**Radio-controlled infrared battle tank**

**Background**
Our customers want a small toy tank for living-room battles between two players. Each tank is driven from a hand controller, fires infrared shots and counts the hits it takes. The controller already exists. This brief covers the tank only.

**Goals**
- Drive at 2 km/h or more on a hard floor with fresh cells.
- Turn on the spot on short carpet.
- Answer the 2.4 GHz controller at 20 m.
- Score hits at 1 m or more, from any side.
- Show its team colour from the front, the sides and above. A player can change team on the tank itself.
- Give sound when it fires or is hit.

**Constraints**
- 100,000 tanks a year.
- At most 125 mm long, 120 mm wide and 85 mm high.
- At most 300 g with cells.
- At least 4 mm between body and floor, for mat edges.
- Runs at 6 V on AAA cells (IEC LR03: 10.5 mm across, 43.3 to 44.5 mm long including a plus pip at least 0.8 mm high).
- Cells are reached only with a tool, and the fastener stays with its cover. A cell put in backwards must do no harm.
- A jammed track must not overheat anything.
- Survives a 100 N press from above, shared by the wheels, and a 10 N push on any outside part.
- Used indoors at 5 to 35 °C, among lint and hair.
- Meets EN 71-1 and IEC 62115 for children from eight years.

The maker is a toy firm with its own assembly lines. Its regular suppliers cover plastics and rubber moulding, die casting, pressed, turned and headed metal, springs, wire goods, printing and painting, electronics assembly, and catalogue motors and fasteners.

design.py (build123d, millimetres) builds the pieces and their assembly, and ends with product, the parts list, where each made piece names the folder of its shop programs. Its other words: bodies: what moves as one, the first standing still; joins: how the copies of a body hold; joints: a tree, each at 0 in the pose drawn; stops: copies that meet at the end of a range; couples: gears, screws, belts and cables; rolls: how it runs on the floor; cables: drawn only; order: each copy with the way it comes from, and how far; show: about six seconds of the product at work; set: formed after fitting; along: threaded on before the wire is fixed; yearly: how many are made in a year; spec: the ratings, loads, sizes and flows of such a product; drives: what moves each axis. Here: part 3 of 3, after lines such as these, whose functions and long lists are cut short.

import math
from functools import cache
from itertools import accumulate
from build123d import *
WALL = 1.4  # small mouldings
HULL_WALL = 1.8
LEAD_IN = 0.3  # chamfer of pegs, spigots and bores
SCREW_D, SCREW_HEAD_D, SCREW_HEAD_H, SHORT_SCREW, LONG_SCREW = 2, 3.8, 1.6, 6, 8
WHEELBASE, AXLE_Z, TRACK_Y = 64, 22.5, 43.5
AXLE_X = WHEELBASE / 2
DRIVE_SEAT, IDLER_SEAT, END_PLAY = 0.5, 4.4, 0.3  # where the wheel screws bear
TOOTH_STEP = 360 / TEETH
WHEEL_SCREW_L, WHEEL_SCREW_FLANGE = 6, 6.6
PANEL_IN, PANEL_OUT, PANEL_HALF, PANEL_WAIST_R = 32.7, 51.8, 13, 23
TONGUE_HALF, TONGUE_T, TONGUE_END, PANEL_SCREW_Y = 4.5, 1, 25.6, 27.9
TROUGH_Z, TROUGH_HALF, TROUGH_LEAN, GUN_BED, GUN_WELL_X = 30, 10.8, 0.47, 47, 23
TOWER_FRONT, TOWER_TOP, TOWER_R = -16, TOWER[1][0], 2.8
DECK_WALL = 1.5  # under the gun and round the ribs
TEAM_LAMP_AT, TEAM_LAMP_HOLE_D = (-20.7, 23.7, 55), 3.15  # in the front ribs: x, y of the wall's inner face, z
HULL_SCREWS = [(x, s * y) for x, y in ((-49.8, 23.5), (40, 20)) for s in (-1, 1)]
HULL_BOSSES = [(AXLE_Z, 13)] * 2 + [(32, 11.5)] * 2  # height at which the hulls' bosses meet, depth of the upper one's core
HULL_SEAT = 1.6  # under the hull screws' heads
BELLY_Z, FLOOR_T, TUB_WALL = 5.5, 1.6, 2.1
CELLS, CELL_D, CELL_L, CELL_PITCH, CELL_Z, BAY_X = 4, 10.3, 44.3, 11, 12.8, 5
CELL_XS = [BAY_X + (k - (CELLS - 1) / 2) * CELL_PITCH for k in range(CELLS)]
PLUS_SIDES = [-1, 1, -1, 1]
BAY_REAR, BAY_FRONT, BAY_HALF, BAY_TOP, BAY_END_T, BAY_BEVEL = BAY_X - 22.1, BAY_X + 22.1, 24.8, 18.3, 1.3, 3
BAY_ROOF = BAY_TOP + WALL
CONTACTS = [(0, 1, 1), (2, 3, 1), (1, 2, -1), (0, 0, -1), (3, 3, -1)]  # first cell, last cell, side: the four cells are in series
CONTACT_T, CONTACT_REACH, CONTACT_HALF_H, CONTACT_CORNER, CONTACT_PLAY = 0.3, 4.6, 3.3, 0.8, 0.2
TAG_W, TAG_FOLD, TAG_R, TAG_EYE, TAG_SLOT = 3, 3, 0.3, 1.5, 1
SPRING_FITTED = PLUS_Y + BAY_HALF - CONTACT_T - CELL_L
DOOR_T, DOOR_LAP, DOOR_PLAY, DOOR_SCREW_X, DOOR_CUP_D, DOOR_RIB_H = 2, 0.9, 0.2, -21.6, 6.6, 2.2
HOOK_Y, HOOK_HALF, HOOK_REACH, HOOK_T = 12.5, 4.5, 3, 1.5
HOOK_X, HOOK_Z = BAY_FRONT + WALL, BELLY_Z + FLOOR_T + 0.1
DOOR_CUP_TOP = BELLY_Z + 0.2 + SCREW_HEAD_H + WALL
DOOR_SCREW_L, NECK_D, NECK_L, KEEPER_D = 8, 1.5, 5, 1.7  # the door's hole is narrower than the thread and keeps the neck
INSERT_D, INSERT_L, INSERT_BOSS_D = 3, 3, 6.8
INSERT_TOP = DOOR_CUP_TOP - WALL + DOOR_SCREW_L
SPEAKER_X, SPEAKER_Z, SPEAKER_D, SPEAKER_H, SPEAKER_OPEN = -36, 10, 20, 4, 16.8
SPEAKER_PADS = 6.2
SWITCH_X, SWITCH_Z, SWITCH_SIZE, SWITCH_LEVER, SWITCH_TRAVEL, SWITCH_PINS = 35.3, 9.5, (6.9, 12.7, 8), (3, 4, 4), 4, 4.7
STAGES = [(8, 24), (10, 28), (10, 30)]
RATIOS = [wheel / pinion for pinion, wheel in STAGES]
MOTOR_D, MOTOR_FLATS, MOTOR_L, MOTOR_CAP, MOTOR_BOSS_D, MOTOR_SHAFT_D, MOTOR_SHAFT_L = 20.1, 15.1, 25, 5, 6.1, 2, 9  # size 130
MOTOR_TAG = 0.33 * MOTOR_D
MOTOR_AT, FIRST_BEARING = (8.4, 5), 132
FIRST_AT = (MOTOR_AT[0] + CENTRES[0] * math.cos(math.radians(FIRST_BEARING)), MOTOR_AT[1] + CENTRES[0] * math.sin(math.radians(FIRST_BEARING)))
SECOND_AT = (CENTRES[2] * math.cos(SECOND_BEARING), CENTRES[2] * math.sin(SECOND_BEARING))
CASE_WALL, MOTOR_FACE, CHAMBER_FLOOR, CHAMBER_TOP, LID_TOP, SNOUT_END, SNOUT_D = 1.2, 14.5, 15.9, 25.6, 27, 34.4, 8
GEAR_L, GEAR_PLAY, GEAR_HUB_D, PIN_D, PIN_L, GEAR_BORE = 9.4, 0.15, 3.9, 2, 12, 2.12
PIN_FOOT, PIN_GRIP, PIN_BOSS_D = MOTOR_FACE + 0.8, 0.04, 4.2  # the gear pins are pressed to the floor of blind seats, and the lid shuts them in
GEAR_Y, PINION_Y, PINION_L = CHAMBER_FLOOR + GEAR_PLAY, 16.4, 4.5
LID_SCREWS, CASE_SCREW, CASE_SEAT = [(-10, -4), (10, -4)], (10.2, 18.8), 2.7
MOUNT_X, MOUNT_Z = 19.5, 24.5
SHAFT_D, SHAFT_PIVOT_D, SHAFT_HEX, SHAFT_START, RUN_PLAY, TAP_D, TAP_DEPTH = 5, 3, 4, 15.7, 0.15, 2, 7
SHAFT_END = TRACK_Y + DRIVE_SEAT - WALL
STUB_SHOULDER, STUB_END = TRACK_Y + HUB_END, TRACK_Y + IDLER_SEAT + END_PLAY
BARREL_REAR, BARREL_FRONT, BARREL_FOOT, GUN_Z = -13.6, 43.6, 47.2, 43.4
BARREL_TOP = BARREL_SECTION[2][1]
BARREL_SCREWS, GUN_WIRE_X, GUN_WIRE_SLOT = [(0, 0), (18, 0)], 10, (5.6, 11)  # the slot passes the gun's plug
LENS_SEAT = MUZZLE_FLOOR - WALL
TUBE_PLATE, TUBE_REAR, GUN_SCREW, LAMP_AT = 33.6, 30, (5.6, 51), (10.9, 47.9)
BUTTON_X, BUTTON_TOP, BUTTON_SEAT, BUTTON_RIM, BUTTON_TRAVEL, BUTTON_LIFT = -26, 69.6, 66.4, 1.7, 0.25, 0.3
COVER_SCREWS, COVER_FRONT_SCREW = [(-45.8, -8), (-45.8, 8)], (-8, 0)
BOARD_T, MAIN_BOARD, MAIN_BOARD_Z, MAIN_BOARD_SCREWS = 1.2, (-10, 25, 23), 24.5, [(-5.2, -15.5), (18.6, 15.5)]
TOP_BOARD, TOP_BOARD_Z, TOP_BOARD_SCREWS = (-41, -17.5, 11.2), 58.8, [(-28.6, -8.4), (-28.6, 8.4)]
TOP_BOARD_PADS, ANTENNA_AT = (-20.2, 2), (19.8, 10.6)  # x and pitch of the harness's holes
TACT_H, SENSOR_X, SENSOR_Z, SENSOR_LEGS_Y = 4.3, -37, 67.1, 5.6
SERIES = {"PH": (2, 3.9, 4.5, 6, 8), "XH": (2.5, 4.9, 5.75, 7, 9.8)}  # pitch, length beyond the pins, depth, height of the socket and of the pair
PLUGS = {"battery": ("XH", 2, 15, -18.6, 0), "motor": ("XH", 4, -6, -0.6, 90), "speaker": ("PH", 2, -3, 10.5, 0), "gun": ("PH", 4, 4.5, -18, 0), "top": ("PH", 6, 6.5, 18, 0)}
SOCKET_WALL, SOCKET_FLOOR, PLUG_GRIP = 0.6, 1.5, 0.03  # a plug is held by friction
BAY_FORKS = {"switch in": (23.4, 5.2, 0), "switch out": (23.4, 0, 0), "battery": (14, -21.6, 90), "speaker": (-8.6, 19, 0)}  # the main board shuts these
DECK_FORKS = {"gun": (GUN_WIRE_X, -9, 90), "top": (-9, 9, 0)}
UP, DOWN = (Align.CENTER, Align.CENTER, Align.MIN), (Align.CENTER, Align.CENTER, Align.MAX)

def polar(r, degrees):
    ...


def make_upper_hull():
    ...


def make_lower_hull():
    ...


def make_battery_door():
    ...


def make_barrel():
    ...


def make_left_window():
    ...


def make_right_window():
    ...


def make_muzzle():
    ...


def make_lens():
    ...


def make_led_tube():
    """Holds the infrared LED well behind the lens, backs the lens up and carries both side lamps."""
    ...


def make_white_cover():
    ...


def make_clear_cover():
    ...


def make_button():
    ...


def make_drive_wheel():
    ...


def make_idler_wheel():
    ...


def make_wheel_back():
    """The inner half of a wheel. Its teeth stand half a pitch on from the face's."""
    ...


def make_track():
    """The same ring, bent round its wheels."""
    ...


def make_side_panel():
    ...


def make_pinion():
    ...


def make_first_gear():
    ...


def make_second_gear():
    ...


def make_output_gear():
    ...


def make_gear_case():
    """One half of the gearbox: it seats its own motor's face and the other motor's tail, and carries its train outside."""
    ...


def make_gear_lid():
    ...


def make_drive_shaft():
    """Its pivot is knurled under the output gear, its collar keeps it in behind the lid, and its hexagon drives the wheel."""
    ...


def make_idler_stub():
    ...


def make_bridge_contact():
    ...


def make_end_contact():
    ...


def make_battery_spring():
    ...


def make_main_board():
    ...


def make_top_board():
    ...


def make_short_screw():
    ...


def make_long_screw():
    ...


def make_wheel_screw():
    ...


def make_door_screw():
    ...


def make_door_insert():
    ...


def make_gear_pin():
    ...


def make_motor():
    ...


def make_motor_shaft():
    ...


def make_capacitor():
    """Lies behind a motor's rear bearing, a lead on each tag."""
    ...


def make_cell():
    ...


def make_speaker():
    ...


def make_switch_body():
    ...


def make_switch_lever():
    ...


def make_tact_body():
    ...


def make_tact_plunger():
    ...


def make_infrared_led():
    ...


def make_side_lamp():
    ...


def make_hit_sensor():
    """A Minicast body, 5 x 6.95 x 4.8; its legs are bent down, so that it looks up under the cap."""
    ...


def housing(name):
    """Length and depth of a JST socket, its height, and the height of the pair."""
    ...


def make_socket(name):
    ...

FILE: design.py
def make_plug(name):
    long, deep, high, mated = housing(name)
    with BuildPart() as plug:
        with Locations((0, 0, SOCKET_FLOOR)):
            Box(long - 2 * SOCKET_WALL + PLUG_GRIP, deep - 2 * SOCKET_WALL + PLUG_GRIP, mated - SOCKET_FLOOR, align=UP)
        chamfer(plug.edges().group_by(Axis.Z)[0], LEAD_IN)
        with Locations((0, 0, mated)):
            Box(long, deep, 1, align=DOWN)  # grip
            with Locations((0, deep / 2 - SOCKET_WALL)):
                Box(0.9, 2 * SOCKET_WALL, mated - high / 2 - 0.5, align=DOWN)  # key
    return plug.part


# ---- Places. Copy 1 of a pair is on the right, copy 2 on the left

SIDES = (-1, 1)
FLIP = Rot(180, 0, 0)


def side_frame(side, x=-AXLE_X):
    """On an axle, with z pointing out to that side."""
    return Pos(x, 0, AXLE_Z) * Rot(0, 0, 90 + 90 * side) * Rot(90, 0, 0)


def in_gearbox(side, x, y, z):
    return tuple((side_frame(side) * Pos(x, y, z)).position)


def wheel_place(side, x):
    return side_frame(side, x) * Pos(0, 0, TRACK_Y) * Rot(0, 0, TOOTH_STEP * (x < 0))


def along_gun(x, y=0, z=GUN_Z):
    return Location(Plane((x, y, z), x_dir=(0, 1, 0), z_dir=(1, 0, 0)))


def on_end_wall(x, side):
    """Level with the cells' axes, with z pointing into the bay."""
    return Location(Plane((x, side * BAY_HALF, CELL_Z), x_dir=(side, 0, 0), z_dir=(0, -side, 0)))


def contact_place(first, last, side):
    return on_end_wall((CELL_XS[first] + CELL_XS[last]) / 2, side)


def plug_place(name):
    x, y, turn = PLUGS[name][2:]
    return Pos(x, y, MAIN_BOARD_Z + BOARD_T) * Rot(0, 0, turn)


if __name__ == "__main__":
    panel, track, drive_wheel, idler_wheel, wheel_back = make_side_panel(), make_track(), make_drive_wheel(), make_idler_wheel(), make_wheel_back()
    case, lid, motor, motor_shaft, capacitor, pin = make_gear_case(), make_gear_lid(), make_motor(), make_motor_shaft(), make_capacitor(), make_gear_pin()
    pinion, first_gear, second_gear, output_gear, shaft, stub = make_pinion(), make_first_gear(), make_second_gear(), make_output_gear(), make_drive_shaft(), make_idler_stub()
    short_screw, long_screw, wheel_screw = make_short_screw(), make_long_screw(), make_wheel_screw()
    cell, bridge, end_contact, spring, lamp = make_cell(), make_bridge_contact(), make_end_contact(), make_battery_spring(), make_side_lamp()
    tact = Pos(BUTTON_X, 0, TOP_BOARD_Z + BOARD_T) * Rot(0, 0, 90)
    assembly = Compound(children=[
        Location() * make_lower_hull(),  # Lower hull-1
        Location() * make_upper_hull(),  # Upper hull-1
        Location() * make_battery_door(),  # Battery door-1
        Location() * make_white_cover(),  # White cover-1
        Location() * make_clear_cover(),  # Clear cover-1
        Location() * make_button(),  # Button-1
        Location() * make_barrel(),  # Barrel-1
        Location() * make_left_window(),  # Left window-1
        Location() * make_right_window(),  # Right window-1
        Location() * make_muzzle(),  # Muzzle-1
        along_gun(LENS_SEAT) * make_lens(),  # Lens-1
        along_gun(TUBE_PLATE) * make_led_tube(),  # LED tube-1
        along_gun(TUBE_REAR - 1) * make_infrared_led(),  # Infrared LED-1
        *[along_gun(TUBE_PLATE - 1, s * LAMP_AT[0], LAMP_AT[1]) * lamp for s in SIDES],  # Side lamp
        *[side_frame(s, TEAM_LAMP_AT[0]) * Pos(0, TEAM_LAMP_AT[2] - AXLE_Z, TEAM_LAMP_AT[1] - 1) * lamp for s in SIDES],  # Team lamp
        *[side_frame(s, 0) * Pos(0, 0, PANEL_IN) * panel for s in SIDES],  # Side panel
        *[side_frame(s, 0) * Pos(0, 0, TRACK_Y) * track for s in SIDES],  # Track
        *[wheel_place(s, -AXLE_X) * drive_wheel for s in SIDES],  # Drive wheel
        *[wheel_place(s, AXLE_X) * idler_wheel for s in SIDES],  # Idler wheel
        *[wheel_place(s, x) * wheel_back for x in (-AXLE_X, AXLE_X) for s in SIDES],  # Wheel back
        *[wheel_place(s, x) * Pos(0, 0, seat) * wheel_screw for x, seat in ((-AXLE_X, DRIVE_SEAT), (AXLE_X, IDLER_SEAT + END_PLAY)) for s in SIDES],  # Wheel screw
        *[side_frame(s, AXLE_X) * stub for s in SIDES],  # Idler stub
        *[side_frame(s) * case for s in SIDES],  # Gear case
        *[side_frame(s) * lid for s in SIDES],  # Gear lid
        *[side_frame(s) * Pos(*MOTOR_AT, MOTOR_FACE) * Rot(0, 0, 90) * motor for s in SIDES],  # Motor
        *[side_frame(s) * Pos(*MOTOR_AT, MOTOR_FACE) * motor_shaft for s in SIDES],  # Motor shaft
        *[side_frame(s) * Pos(*MOTOR_AT, MOTOR_FACE - MOTOR_L - 2.5) * capacitor for s in SIDES],  # Motor capacitor
        *[side_frame(s) * Pos(*MOTOR_AT, PINION_Y) * pinion for s in SIDES],  # Pinion
        *[side_frame(s) * Pos(*FIRST_AT, GEAR_Y) * first_gear for s in SIDES],  # First gear
        *[side_frame(s) * Pos(*SECOND_AT, GEAR_Y) * second_gear for s in SIDES],  # Second gear
        *[side_frame(s) * Pos(0, 0, GEAR_Y) * output_gear for s in SIDES],  # Output gear
        *[side_frame(s) * Rot(0, 0, TOOTH_STEP) * shaft for s in SIDES],  # Drive shaft
        *[side_frame(s) * Pos(*at, PIN_FOOT) * pin for s in SIDES for at in (FIRST_AT, SECOND_AT)],  # Gear pin
        *[side_frame(s) * Pos(*at, LID_TOP) * short_screw for s in SIDES for at in LID_SCREWS],  # Lid screw
        *[side_frame(s) * Pos(*CASE_SCREW, CASE_SEAT) * short_screw for s in SIDES],  # Case screw
        *[Pos(-AXLE_X + s * MOUNT_X, 0, MOUNT_Z + WALL) * short_screw for s in SIDES],  # Gearbox screw
        *[Pos(0, s * PANEL_SCREW_Y, AXLE_Z) * short_screw for s in SIDES],  # Panel screw
        *[Pos(*at, joint - HULL_SEAT) * FLIP * long_screw for at, (joint, _) in zip(HULL_SCREWS, HULL_BOSSES)],  # Hull screw
        *[Pos(*at, GUN_BED - DECK_WALL) * FLIP * short_screw for at in BARREL_SCREWS],  # Barrel screw
        *[along_gun(TUBE_PLATE - 1.35, s * GUN_SCREW[0], GUN_SCREW[1]) * FLIP * long_screw for s in SIDES],  # Muzzle screw
        *[Pos(*at) * FLIP * short_screw for at in (*[(*p, TOWER_TOP - HULL_WALL) for p in COVER_SCREWS], (*COVER_FRONT_SCREW, BARREL_TOP - WALL))],  # Cover screw
        *[Pos(*at, MAIN_BOARD_Z + BOARD_T) * short_screw for at in MAIN_BOARD_SCREWS],  # Main board screw
        *[Pos(*at, TOP_BOARD_Z) * FLIP * short_screw for at in TOP_BOARD_SCREWS],  # Top board screw
        Pos(DOOR_SCREW_X, 0, DOOR_CUP_TOP - WALL) * FLIP * make_door_screw(),  # Door screw-1
        Pos(DOOR_SCREW_X, 0, INSERT_TOP) * make_door_insert(),  # Door insert-1
        *[on_end_wall(x, -s) * Pos(0, 0, CONTACT_T + SPRING_FITTED) * cell for x, s in zip(CELL_XS, PLUS_SIDES)],  # Cell
        *[on_end_wall(x, -s) * Pos(0, 0, CONTACT_T) * spring for x, s in zip(CELL_XS, PLUS_SIDES)],  # Battery spring
        *[contact_place(*span) * bridge for span in CONTACTS[:3]],  # Bridge contact
        *[contact_place(*span) * end_contact for span in CONTACTS[3:]],  # End contact
        Pos(SPEAKER_X, 0, SPEAKER_Z) * make_speaker(),  # Speaker-1
        Pos(SWITCH_X, 0, SWITCH_Z) * make_switch_body(),  # Power switch-1
        Pos(SWITCH_X, 0, SWITCH_Z) * make_switch_lever(),  # Power switch lever-1
        Pos(0, 0, MAIN_BOARD_Z) * make_main_board(),  # Main board-1
        Pos(0, 0, TOP_BOARD_Z) * make_top_board(),  # Top board-1
        tact * make_tact_body(),  # Tact switch-1
        tact * make_tact_plunger(),  # Tact switch plunger-1

        Pos(SENSOR_X, 0, TOP_BOARD_Z + BOARD_T) * make_hit_sensor(),  # Hit sensor-1
        plug_place("battery") * make_socket("battery"),  # Battery socket-1
        plug_place("battery") * make_plug("battery"),  # Battery plug-1
        plug_place("motor") * make_socket("motor"),  # Motor socket-1
        plug_place("motor") * make_plug("motor"),  # Motor plug-1
        plug_place("speaker") * make_socket("speaker"),  # Speaker socket-1
        plug_place("speaker") * make_plug("speaker"),  # Speaker plug-1
        plug_place("gun") * make_socket("gun"),  # Gun socket-1
        plug_place("gun") * make_plug("gun"),  # Gun plug-1
        plug_place("top") * make_socket("top"),  # Top socket-1
        plug_place("top") * make_plug("top"),  # Top plug-1
    ])


def moulded(name, material, finish, **more):
    return {name: {"folder": name.lower().replace(" ", "_"), "material": material, "finish": finish, **more}}


def bought(name, grams, finish, **more):
    return {"bought": name, "grams": grams, "finish": finish, **more}


def tapped(end):
    return [{"male": False, "d": TAP_D, "pitch": 0.4, "from": [0, 0, end], "to": [0, 0, end - TAP_DEPTH]}]


def put(copy, way=None, travel=30, **more):
    return {"put": [copy] if isinstance(copy, str) else copy, **({"from": way, "travel": travel} if way else {}), **more}


def copies(name, count):
    return [f"{name}-{k + 1}" for k in range(count)]


GREY, NEUTRAL, BLACK = "#4b4638 plastic", "#8c8e90 plastic", "#101010 plastic"
ABOVE, BELOW, BEHIND = [0, 0, 1], [0, 0, -1], [-1, 0, 0]
NAMED_SIDES = [("right", 1, -1), ("left", 2, 1)]  # name, copy number, side
MOTOR_NAME = "small brushed DC motor 130, 6 V, 12500 rpm, knurled shaft"
SWITCH_NAME = "slide switch SPDT 3 A, 12.7 x 6.9, 4 mm travel, lever 4"
TACT_NAME = "tactile switch 6 x 6 x 4.3, surface mount, 1.6 N"
# The motor gives 0.7 mN m at best efficiency and 3.6 at stall; each of the three stages passes on 90%.
RATIO = math.prod(RATIOS)
GEARING = RATIO * 0.9 ** len(STAGES)

bodies, joints, couples, joins, drives = {"hull": []}, [], [], [], []
for name, n, s in NAMED_SIDES:
    bodies[f"{name} drive wheel"] = [f"{piece}-{n}" for piece in ("Drive wheel", "Wheel back", "Wheel screw", "Drive shaft", "Output gear")]
    bodies[f"{name} idler"] = [f"Idler wheel-{n}", f"Wheel back-{n + 2}"]
    bodies[f"{name} second gear"] = [f"Second gear-{n}"]
    bodies[f"{name} first gear"] = [f"First gear-{n}"]
    bodies[f"{name} motor"] = [f"Motor shaft-{n}", f"Pinion-{n}"]
    places = {"drive wheel": (-AXLE_X, s * TRACK_Y, AXLE_Z), "idler": (AXLE_X, s * TRACK_Y, AXLE_Z)}
    places |= {part: in_gearbox(s, *at, GEAR_Y + 2) for part, at in (("second gear", SECOND_AT), ("first gear", FIRST_AT), ("motor", MOTOR_AT))}
    joints += [{"name": f"{name} {part}", "type": "hinge", "on": "hull", "moves": f"{name} {part}", "at": at, "axis": [0, 1, 0]} for part, at in places.items()]
    couples += [{"follows": f"{name} second gear", "drive": f"{name} drive wheel", "ratio": -RATIOS[2], "between": [f"Second gear-{n}", f"Output gear-{n}"]},
                {"follows": f"{name} first gear", "drive": f"{name} second gear", "ratio": -RATIOS[1], "between": [f"First gear-{n}", f"Second gear-{n}"]},
                {"follows": f"{name} motor", "drive": f"{name} first gear", "ratio": -RATIOS[0], "between": [f"Pinion-{n}", f"First gear-{n}"]},
                {"follows": f"{name} idler", "drive": f"{name} drive wheel", "between": [f"Idler wheel-{n}", f"Drive wheel-{n}"], "belt": f"Track-{n}"},
                {"follows": f"{name} idler", "drive": f"{name} drive wheel", "between": [f"Wheel back-{n + 2}", f"Wheel back-{n}"], "belt": f"Track-{n}"}]
    drives.append({"joint": f"{name} drive wheel", "by": [f"Motor-{n}", f"Motor shaft-{n}"], "rated": round(0.0007 * GEARING, 3), "peak": round(0.0036 * GEARING, 3), "speed": round(12500 * 6 / RATIO), "brake": False})
    joins += [[f"Pinion-{n}", f"Motor shaft-{n}", "press"], [f"Output gear-{n}", f"Drive shaft-{n}", "press"], [f"Motor capacitor-{n}", f"Motor-{n}", "solder"], [f"Side lamp-{n}", "LED tube-1", "glue"], [f"Team lamp-{n}", "Upper hull-1", "glue"],
              [f"Wheel back-{n}", f"Drive wheel-{n}", "glue"], [f"Wheel back-{n + 2}", f"Idler wheel-{n}", "glue"], *[[f"Gear pin-{2 * n - k}", f"Gear case-{n}", "press"] for k in (0, 1)]]
bodies |= {"button": ["Button-1", "Tact switch plunger-1"], "power switch": ["Power switch lever-1"]}
joints += [{"name": "button", "type": "slide", "on": "hull", "moves": "button", "at": [BUTTON_X, 0, BUTTON_SEAT], "axis": BELOW, "range": [-BUTTON_LIFT, BUTTON_TRAVEL]},
           {"name": "power switch", "type": "slide", "on": "hull", "moves": "power switch", "at": [SWITCH_X, 0, SWITCH_Z], "axis": [0, 1, 0], "range": [0, SWITCH_TRAVEL]}]
CONTACT_COPIES = copies("Bridge contact", 3) + copies("End contact", 2)
# The contact that carries the spring at each cell's minus end
SPRUNG = [next(copy for copy, (first, last, side) in zip(CONTACT_COPIES, CONTACTS) if first <= k <= last and side != plus) for k, plus in enumerate(PLUS_SIDES)]
SOCKET_COPIES, PLUG_COPIES = ([f"{name.capitalize()} {half}-1" for name in PLUGS] for half in ("socket", "plug"))
joins += [[spring, contact_copy, "solder"] for spring, contact_copy in zip(copies("Battery spring", CELLS), SPRUNG)] + [["Door insert-1", "Lower hull-1", "press"]]
joins += [[socket, "Main board-1", "solder"] for socket in SOCKET_COPIES] + [[plug, socket, "press"] for plug, socket in zip(PLUG_COPIES, SOCKET_COPIES)]
joins += [["Speaker-1", "Lower hull-1", "glue"], ["Left window-1", "Barrel-1", "glue"], ["Right window-1", "Barrel-1", "glue"], ["Infrared LED-1", "LED tube-1", "glue"],
          ["Clear cover-1", "White cover-1", "glue"], ["Lens-1", "Muzzle-1", "glue"], ["Tact switch-1", "Top board-1", "solder"], ["Hit sensor-1", "Top board-1", "solder"]]

order = [{"group": f"sprung contact {k + 1}", "steps": [put(copy), put(f"Battery spring-{k + 1}", [0, plus, 0])]} for k, (copy, plus) in enumerate(zip(SPRUNG, PLUS_SIDES))]
for name, n, s in NAMED_SIDES:
    order += [{"group": f"{name} motor", "steps": [put([f"Motor-{n}", f"Motor shaft-{n}"]), put(f"Pinion-{n}", [0, s, 0]), put(f"Motor capacitor-{n}", [0, -s, 0])]},
              {"group": f"{name} shaft", "steps": [put(f"Drive shaft-{n}"), put(f"Output gear-{n}", [0, -s, 0])]},
              {"group": f"{name} drive wheel", "steps": [put(f"Drive wheel-{n}"), put(f"Wheel back-{n}", [0, -s, 0])]},
              {"group": f"{name} idler", "steps": [put(f"Idler wheel-{n}"), put(f"Wheel back-{n + 2}", [0, -s, 0])]}]
gearbox = [put("Gear case-1"), put("@right motor", [0, 1, 0], 45), put("@left motor", [0, 1, 0], 45), put("Gear case-2", [0, 1, 0], 45)]
for name, n, s in NAMED_SIDES:
    steps = [f"Case screw-{n}", [f"Gear pin-{2 * n - 1}", f"Gear pin-{2 * n}"], f"First gear-{n}", f"Second gear-{n}", f"@{name} shaft", f"Gear lid-{n}", [f"Lid screw-{2 * n - 1}", f"Lid screw-{2 * n}"]]
    gearbox += [put(step, [0, s, 0], 45) for step in steps]
order += [
    {"group": "gearbox", "steps": gearbox},
    {"group": "main board", "steps": [put("Main board-1"), put(SOCKET_COPIES, ABOVE)]},
    {"group": "top board", "steps": [put("Top board-1"), put(["Tact switch-1", "Tact switch plunger-1"], ABOVE), put("Hit sensor-1", ABOVE)]},
    {"group": "tube", "steps": [put("LED tube-1"), put(["Infrared LED-1", *copies("Side lamp", 2)], BEHIND)]},
    {"group": "muzzle", "steps": [put("Muzzle-1"), put("Lens-1", BEHIND), put("@tube", BEHIND)]},
    {"group": "cover", "steps": [put("White cover-1"), put("Clear cover-1", ABOVE), put("Button-1", BELOW), put("@top board", BELOW), put(copies("Top board screw", 2), BELOW)]},
    {"group": "gun", "steps": [put("Barrel-1"), put(["Left window-1", "Right window-1"], BELOW), put("@muzzle", [1, 0, 0]), put(copies("Muzzle screw", 2), BEHIND, 60), put("@cover", ABOVE), put("Cover screw-3", BELOW)]},
    {"group": "upper hull", "steps": [put("Upper hull-1"), put("@gun", ABOVE, 45), put(copies("Barrel screw", 2) + copies("Cover screw", 2), BELOW, 50),
                                        *[put(f"Team lamp-{n}", [0, -s, 0], 12) for _, n, s in NAMED_SIDES]]},
    put("Lower hull-1"), put("Door insert-1", ABOVE), put("End contact-1", BELOW), *[put(f"@sprung contact {k + 1}", BELOW) for k in range(CELLS)],
    put("Speaker-1", ABOVE), put(["Power switch-1", "Power switch lever-1"], ABOVE),
    put("@gearbox", ABOVE, 45), put(copies("Gearbox screw", 2), ABOVE), put(copies("Idler stub", 2), ABOVE), put(copies("Side panel", 2), ABOVE, 40), put(copies("Panel screw", 2), ABOVE),
    put("@main board", ABOVE), put(copies("Main board screw", 2), ABOVE),
    put(PLUG_COPIES, ABOVE),  # with the upper hull lying beside the chassis
    put("@upper hull", ABOVE, 50), put(copies("Hull screw", 4), BELOW),
    *[step for name, n, s in NAMED_SIDES for step in (put(f"@{name} drive wheel", [0, s, 0]), put(f"@{name} idler", [0, s, 0]), put([f"Wheel screw-{n}", f"Wheel screw-{n + 2}"], [0, s, 0]), put(f"Track-{n}", in_place="wound"))],
    put(copies("Cell", CELLS), BELOW),
    put("Battery door-1", path=[[-HOOK_REACH - 0.1, 0, -0.65], [0, 0, -20]], turn={"at": [HOOK_X, 0, BELLY_Z + FLOOR_T], "axis": [0, 1, 0], "angle": -12}),
    put("Door screw-1", BELOW),  # its thread is run once through the door's narrow hole, and from then on it stays with the door
]


def lead(colour, d, *points, into=None):
    """A wire in the hull through these points, which may end by dropping into a plug's pin."""
    spots = [Vector(*p) for p in points]
    if into:
        name, pin = into
        series, pins = PLUGS[name][:2]
        pitch, *_, mated = SERIES[series]
        spots.append((plug_place(name) * Pos((pin - (pins - 1) / 2) * pitch, 0, mated)).position)
    runs = [(b - a).normalized() for a, b in zip(spots, spots[1:])]
    ways = [(a + b).normalized() for a, b in zip([runs[0], *runs], [*runs, runs[-1]])]
    ways[-1] = Vector(BELOW) if into else ways[-1]
    return {"d": d, "finish": f"{colour} plastic", "through": [["hull", [round(v, 2) for v in p], [round(v, 2) for v in w]] for p, w in zip(spots, ways)]}


def through(place, z, way=1):
    """Two points of a wire, one on each side of a fork."""
    x, y, bearing = place
    return [(x + dx, y + dy, z) for dx, dy in (polar(s * way * 1.5, bearing) for s in (-1, 1))]


def slack(x0, x1, ys, z):
    """Runs from x0 to x1 and back, joined by half turns."""
    points = []
    for k, (y, following) in enumerate(zip(ys, ys[1:])):
        x, way = ((x1, 1), (x0, -1))[k % 2]
        r = abs(following - y) / 2
        points += [(x + math.copysign(r, x1 - x0) * way * math.sin(a), (y + following) / 2 + (y - following) / 2 * math.cos(a), z) for a in (0, math.pi / 2, math.pi)]
    return points


# Wiring
# Rails: the four cells give 6 V behind 1 ohm; the current runs through the 3 A power switch, the battery plug, a resettable fuse
# of 1.1 A against short circuits and a reverse-polarity MOSFET. A regulator on the main board makes 3.3 V, 80 mA for radio, controller,
# sensor and team lamps. Each motor (6 ohm) hangs on one bridge of the DRV8411 by a 26 AWG pair, behind a resettable fuse of its own
# that holds 0.3 A and trips at 0.6 A: the motor runs on 0.25 A, and draws 0.74 A when it is jammed, 0.65 A when both are.
# The controller reads each motor's current across 0.2 ohm, and switches off for five seconds a motor that draws over 0.4 A for one.
# Speaker (95 mA), infrared LED (pulses of 95 mA) and the two side lamps in series (15 mA) each have a transistor and a series resistor,
# by the speaker and gun plugs. Button, hit sensor and the cover's team lamps are on the top board, by six 30 AWG wires:
# 3.3 V, ground, button, sensor and two lamp lines, one high and one low. The two-colour lamps in the ribs lie between these two lines,
# each behind 120 ohm, and change colour when the lines swap. The gun's and the top board's
# ribbons are long enough for the upper hull to lie beside the chassis; they fold under the deck, where no rib or boss comes down.
POWER_WIRE, SIGNAL_WIRE, RIBBON_PITCH = 0.9, 0.6, 0.65
EYE_Y, EYE_Z, PIN_Z = CONTACT_T + TAG_R + TAG_FOLD - TAG_W / 2 - BAY_HALF, BAY_ROOF + CONTACT_T + POWER_WIRE / 2, SWITCH_Z + SWITCH_SIZE[2] + 3.2
LOW, RIBBON_Z = BAY_ROOF + 0.8, GUN_BED - DECK_WALL - 0.6  # the leads under the main board; the ribbons' upper edge
cables = [
    lead("red", POWER_WIRE, (CELL_XS[0], EYE_Y, EYE_Z), (-11, -19, LOW), (-8.5, -11, LOW), (0, -6, LOW), (12, 2.5, LOW), *through(BAY_FORKS["switch in"], LOW), (31, SWITCH_PINS, PIN_Z), (SWITCH_X, SWITCH_PINS, PIN_Z)),
    lead("red", POWER_WIRE, (SWITCH_X, 0, PIN_Z), (31, 0, PIN_Z), *through(BAY_FORKS["switch out"], LOW, -1), (17.5, -2, LOW), (14.5, -8, LOW), (14, -15, LOW), *through(BAY_FORKS["battery"], LOW, -1),
         (13.9, -26.4, 22.2), (13.8, -27.6, 26), (13.8, -26.5, 35), (13.8, -24.8, 38.4), (13.8, -21, 39), into=("battery", 0)),
    # The minus lead rises outside the board's edge, away from the battery socket's unfused plus pin.
    lead("black", POWER_WIRE, (CELL_XS[-1], EYE_Y, EYE_Z), (20.8, -25.2, 20.8), (18.6, -27.2, 23.4), (16.8, -27.4, 28), (16.2, -26.5, 35), (16.2, -24.8, 38.4), (16.2, -21, 39), into=("battery", 1)),
]
for name, n, s in NAMED_SIDES:
    mx, my = MOTOR_AT
    tail = MOTOR_FACE - MOTOR_L - 2.4
    upper = [(mx - 1, my + MOTOR_TAG + 0.6, tail + 1), (mx - 2.4, my + 10, tail + 1.6), (mx - 2.6, my + 15, tail + 1.6)]
    lower = [(mx - 1, my - MOTOR_TAG + 0.6, tail), (mx - 3.3, my - 2.8, tail - 0.4), (mx - 3.7, my + 3, tail - 0.4), (mx - 3.7, my + 10, tail), (mx - 3.7, my + 15, tail)]
    for k, (colour, start) in enumerate((("red", upper), ("blue", lower))):
        pin, (motor_x, motor_y) = k + 2 * (s < 0), PLUGS["motor"][2:4]
        over = [(-AXLE_X + 9 - 6 * (s > 0), -s * (10 + k), 47 + k), (-18.6, -s * (4.5 + k), 45.4), (-14.5, motor_y + 2.4 * (pin - 1.5), 42), (motor_x - 2.2, motor_y + 2.5 * (pin - 1.5), 39)]
        cables.append(lead(colour, POWER_WIRE, *[in_gearbox(s, *p) for p in start], *over, into=("motor", pin)))
for k in (0, 1):
    cables.append(lead("yellow", SIGNAL_WIRE, (SPEAKER_X - SPEAKER_PADS, 2 * k - 1, SPEAKER_Z + 3.5), (-43.4 + k, 5, 14.2), (-39.5, 13 - k, 13.2), (-33, 16.5 - k, 10.5), (-24.5, 17 + k, 10.5), (-20.3, 17 + k, 13.5), (-18.9, 17.6 + k, 17.4), (-15.5, 18.6 + k, LOW),
                       *through(BAY_FORKS["speaker"], LOW + k), (-4, 20 + k, LOW + k), (-2.5 + k, 23.8, 23), (-2.5 + k, 24.2, 28), (-3 + k, 20, 35), (-4 + 2 * k, 13, 37), into=("speaker", k)))
for k, colour in enumerate(("red", "black", "white", "green", "orange", "blue")):
    y, z = (k - 2.5) * TOP_BOARD_PADS[1], RIBBON_Z - (5 - k) * RIBBON_PITCH
    cables.append(lead(colour, SIGNAL_WIRE, (TOP_BOARD_PADS[0], y, TOP_BOARD_Z), (TOP_BOARD_PADS[0], y, 55), (-20 + k / 4, y / 3 + 5.5, 49.5), (-17.5 + k / 8, 8.6, z - 0.3), *through(DECK_FORKS["top"], z),
                       *slack(-6, 13, (9, 17, 25), z), (1.5 * k, 24.6, z - 1.2), (1.5 + 2 * k, 20, 37.6), into=("top", k)))
GUN_LEADS = [("red", (TUBE_REAR - 4.5, -1.27, GUN_Z + 0.25)), ("black", (TUBE_REAR - 4.5, 1.27, GUN_Z + 0.25)), ("orange", (TUBE_PLATE - 5, -LAMP_AT[0] - 1.27, LAMP_AT[1])), ("brown", (TUBE_PLATE - 5, LAMP_AT[0] + 1.27, LAMP_AT[1]))]
for k, (colour, (x, y, z)) in enumerate(GUN_LEADS):  # they lie on the deck, under the driver's way to the muzzle screws
    s, deck, lies = math.copysign(1, y), GUN_BED + 0.6, RIBBON_Z - (1, 2, 0, 3)[k] * RIBBON_PITCH - 1
    along = [(24.4, s * 3, 46.6), (21.5, s * 4, deck), (15.5, s * 4, deck), (12.2, s * 2 + 1, deck)] if k < 2 else [(24, s * 10.6, deck), (17, s * 8.4, deck), (12.8, s * 3.8 + 0.8, deck)]
    cables.append(lead(colour, SIGNAL_WIRE, (x, y, z), *along, (GUN_WIRE_X, s * (0.8 + 1.6 * (k > 1)) - 0.4, 45.6), (GUN_WIRE_X, -5.6, lies + 0.1), *through(DECK_FORKS["gun"], lies, -1), (6.5, -13, lies),
                       *slack(14, -7, (-13, -19.5, -26), lies), (0.5 + 1.5 * k, -25.6, lies - 1), (1.5 + 2 * k, -20, 37.6), into=("gun", k)))
cables.append(lead("orange", SIGNAL_WIRE, (TUBE_PLATE - 5, 1.27 - LAMP_AT[0], LAMP_AT[1]), (27, -7.5, 46.6), (27, 0, 46.2), (27, 7.5, 46.6), (TUBE_PLATE - 5, LAMP_AT[0] - 1.27, LAMP_AT[1])))
cables.append(lead("white", SIGNAL_WIRE, (*ANTENNA_AT, MAIN_BOARD_Z + BOARD_T), (*ANTENNA_AT, 29), (20.4, 14.5, 31.5), (22.5, 21, 32), (25, 24, 36.5), (25, 23.2, 43.5)))  # quarter-wave antenna, whose end is free
for s in SIDES:  # from the top board's underside to the lamps in the ribs
    lamp_x, wall_y, lamp_z = TEAM_LAMP_AT
    for colour, x in (("orange", lamp_x - 1.27), ("blue", lamp_x + 1.27)):
        cables.append(lead(colour, SIGNAL_WIRE, (x, s * 9.5, TOP_BOARD_Z), (x, s * 9.5, 57.2), (x, s * 12.5, 55.3), (x, s * (wall_y - 5), lamp_z)))

product = {
    "name": "Radio-controlled tracked infrared battle tank toy",
    "yearly": 100000,
    "pieces": {
        **moulded("Lower hull", "ABS", GREY), **moulded("Upper hull", "ABS", GREY), **moulded("Battery door", "ABS", GREY),
        **moulded("White cover", "ABS", "#e2e4e2 plastic"), **moulded("Clear cover", "PC", "clear"), **moulded("Button", "ABS", NEUTRAL),
        **moulded("Barrel", "ABS", BLACK), **moulded("Left window", "PC", "clear"), **moulded("Right window", "PC", "clear"),
        **moulded("Muzzle", "ABS", NEUTRAL), **moulded("Lens", "PC", "clear"), **moulded("LED tube", "ABS", BLACK),
        **moulded("Side panel", "ABS", NEUTRAL), **moulded("Drive wheel", "ABS", NEUTRAL), **moulded("Idler wheel", "ABS", NEUTRAL), **moulded("Wheel back", "ABS", NEUTRAL),
        **moulded("Track", "TPE", "black rubber"), **moulded("Gear case", "acetal (POM)", "white plastic"), **moulded("Gear lid", "acetal (POM)", "white plastic"),
        **moulded("Pinion", "acetal (POM)", "white plastic"), **moulded("First gear", "PA6", "#e8dfc0 plastic"), **moulded("Second gear", "acetal (POM)", "white plastic"), **moulded("Output gear", "PA6", "#e8dfc0 plastic"),
        "Drive shaft": {"folder": "drive_shaft", "material": "cold-heading steel C10C", "finish": "nickel", "threads": tapped(SHAFT_END)},
        "Idler stub": {"folder": "idler_stub", "material": "cold-heading steel C10C", "finish": "nickel", "threads": tapped(STUB_END)},
        "Bridge contact": {"folder": "bridge_contact", "material": "steel DC01", "finish": "nickel", "set": True},
        "End contact": {"folder": "end_contact", "material": "steel DC01", "finish": "nickel", "set": True},
        "Battery spring": {"folder": "battery_spring", "material": "spring steel", "finish": "nickel"},
        "Main board": {"folder": "main_board", "material": "FR4", "finish": "green"},
        "Top board": {"folder": "top_board", "material": "FR4", "finish": "black"},
        "Motor": bought(MOTOR_NAME, 16.6, "zinc steel", material="steel"),
        "Motor shaft": bought(MOTOR_NAME, 0.27, "steel", material="steel"),
        "Motor capacitor": bought("ceramic suppression capacitor 100 nF 50 V", 0.1, "#c8843c plastic", material="ceramic"),
        "Gear pin": {"bought": f"ISO2338 {PIN_D}x{PIN_L}"},
        "Cell": {"bought": "CELL AAA"},
        "Speaker": bought("mylar speaker 20 mm, 16 ohm, 0.25 W", 2.5, "zinc steel", material="zinc steel"),
        "Power switch": bought(SWITCH_NAME, 1.3, "zinc steel", material="zinc steel"),
        "Power switch lever": bought(SWITCH_NAME, 0.1, "black plastic", material="pom"),
        "Tact switch": bought(TACT_NAME, 0.25, "black plastic", material="pa6"),
        "Tact switch plunger": bought(TACT_NAME, 0.025, "grey plastic", material="pom"),
        "Hit sensor": bought("infrared receiver module TSOP38238, 38 kHz, 3.3 V", 0.3, "black plastic", material="epoxy"),
        "Infrared LED": bought("infrared LED 5 mm, 940 nm, 1.3 V 0.13 W", 0.3, "clear", material="epoxy"),
        "Side lamp": bought("LED 3 mm yellow, 20 mA", 0.12, "#d8b020 plastic", material="epoxy"),
        "Team lamp": bought("LED 3 mm two-colour red and green, two leads, 20 mA", 0.12, "#e2e4e2 plastic", material="epoxy"),
        **{f"{name.capitalize()} {half}": bought(f"JST {series} {pins}-pin keyed {half}", 0.06 * pins, "white plastic", material="pa6") for name, (series, pins, *_) in PLUGS.items() for half in ("socket", "plug")},
        "Door insert": {"bought": f"INSERT M{TAP_D}x{INSERT_L}"},
        "Door screw": bought("captive cross screw M2x8, pan head, necked to 1.5", 0.25, "nickel", material="steel", threads=[{"male": True, "d": TAP_D, "pitch": 0.4, "from": [0, 0, -NECK_L], "to": [0, 0, -DOOR_SCREW_L]}]),
        "Wheel screw": bought("washer-head cross screw M2x6, nylon patch", 0.35, "nickel", material="steel", threads=[{"male": True, "d": TAP_D, "pitch": 0.4, "from": [0, 0, 0], "to": [0, 0, -WHEEL_SCREW_L]}]),
        **{f"{name} screw": {"bought": f"TAPPING {SCREW_D}x{SHORT_SCREW}"} for name in ("Lid", "Case", "Gearbox", "Panel", "Barrel", "Cover", "Main board", "Top board")},
        **{f"{name} screw": {"bought": f"TAPPING {SCREW_D}x{LONG_SCREW}"} for name in ("Hull", "Muzzle")},
    },
    "bodies": bodies,
    "joins": joins,
    "joints": joints,
    "stops": [{"joint": "button", "at": -BUTTON_LIFT, "between": ["Button-1", "White cover-1"]}, {"joint": "button", "at": BUTTON_TRAVEL, "between": ["Tact switch plunger-1", "Tact switch-1"]},
              *[{"joint": "power switch", "at": at, "between": ["Power switch lever-1", "Power switch-1"]} for at in (0, SWITCH_TRAVEL)]],
    "couples": couples,
    "drives": drives,
    "rolls": {"along": [1, 0, 0], "wheels": [[f"{name} {joint}", f"{wheel}-{n}"] for name, n, _ in NAMED_SIDES for joint, wheel in (("drive wheel", "Drive wheel"), ("idler", "Idler wheel"))], "driven_by": "right drive wheel"},
    "cables": cables,
    "order": order,
    "show": [{"move": {"power switch": SWITCH_TRAVEL}, "seconds": 0.5}, {"move": {"button": BUTTON_TRAVEL}, "seconds": 0.3}, {"move": {"button": 0}, "seconds": 0.3},
             {"move": {"right drive wheel": 360, "left drive wheel": 360}, "seconds": 2}, {"light": True, "seconds": 0.6},
             {"move": {"right drive wheel": 300, "left drive wheel": 300}, "seconds": 0.4}, {"move": {"right drive wheel": 0, "left drive wheel": 0}, "seconds": 1.9}],
    "spec": {"size": [112, 105, 74], "grams": 240, "volts": 6, "use": "toy"},
}
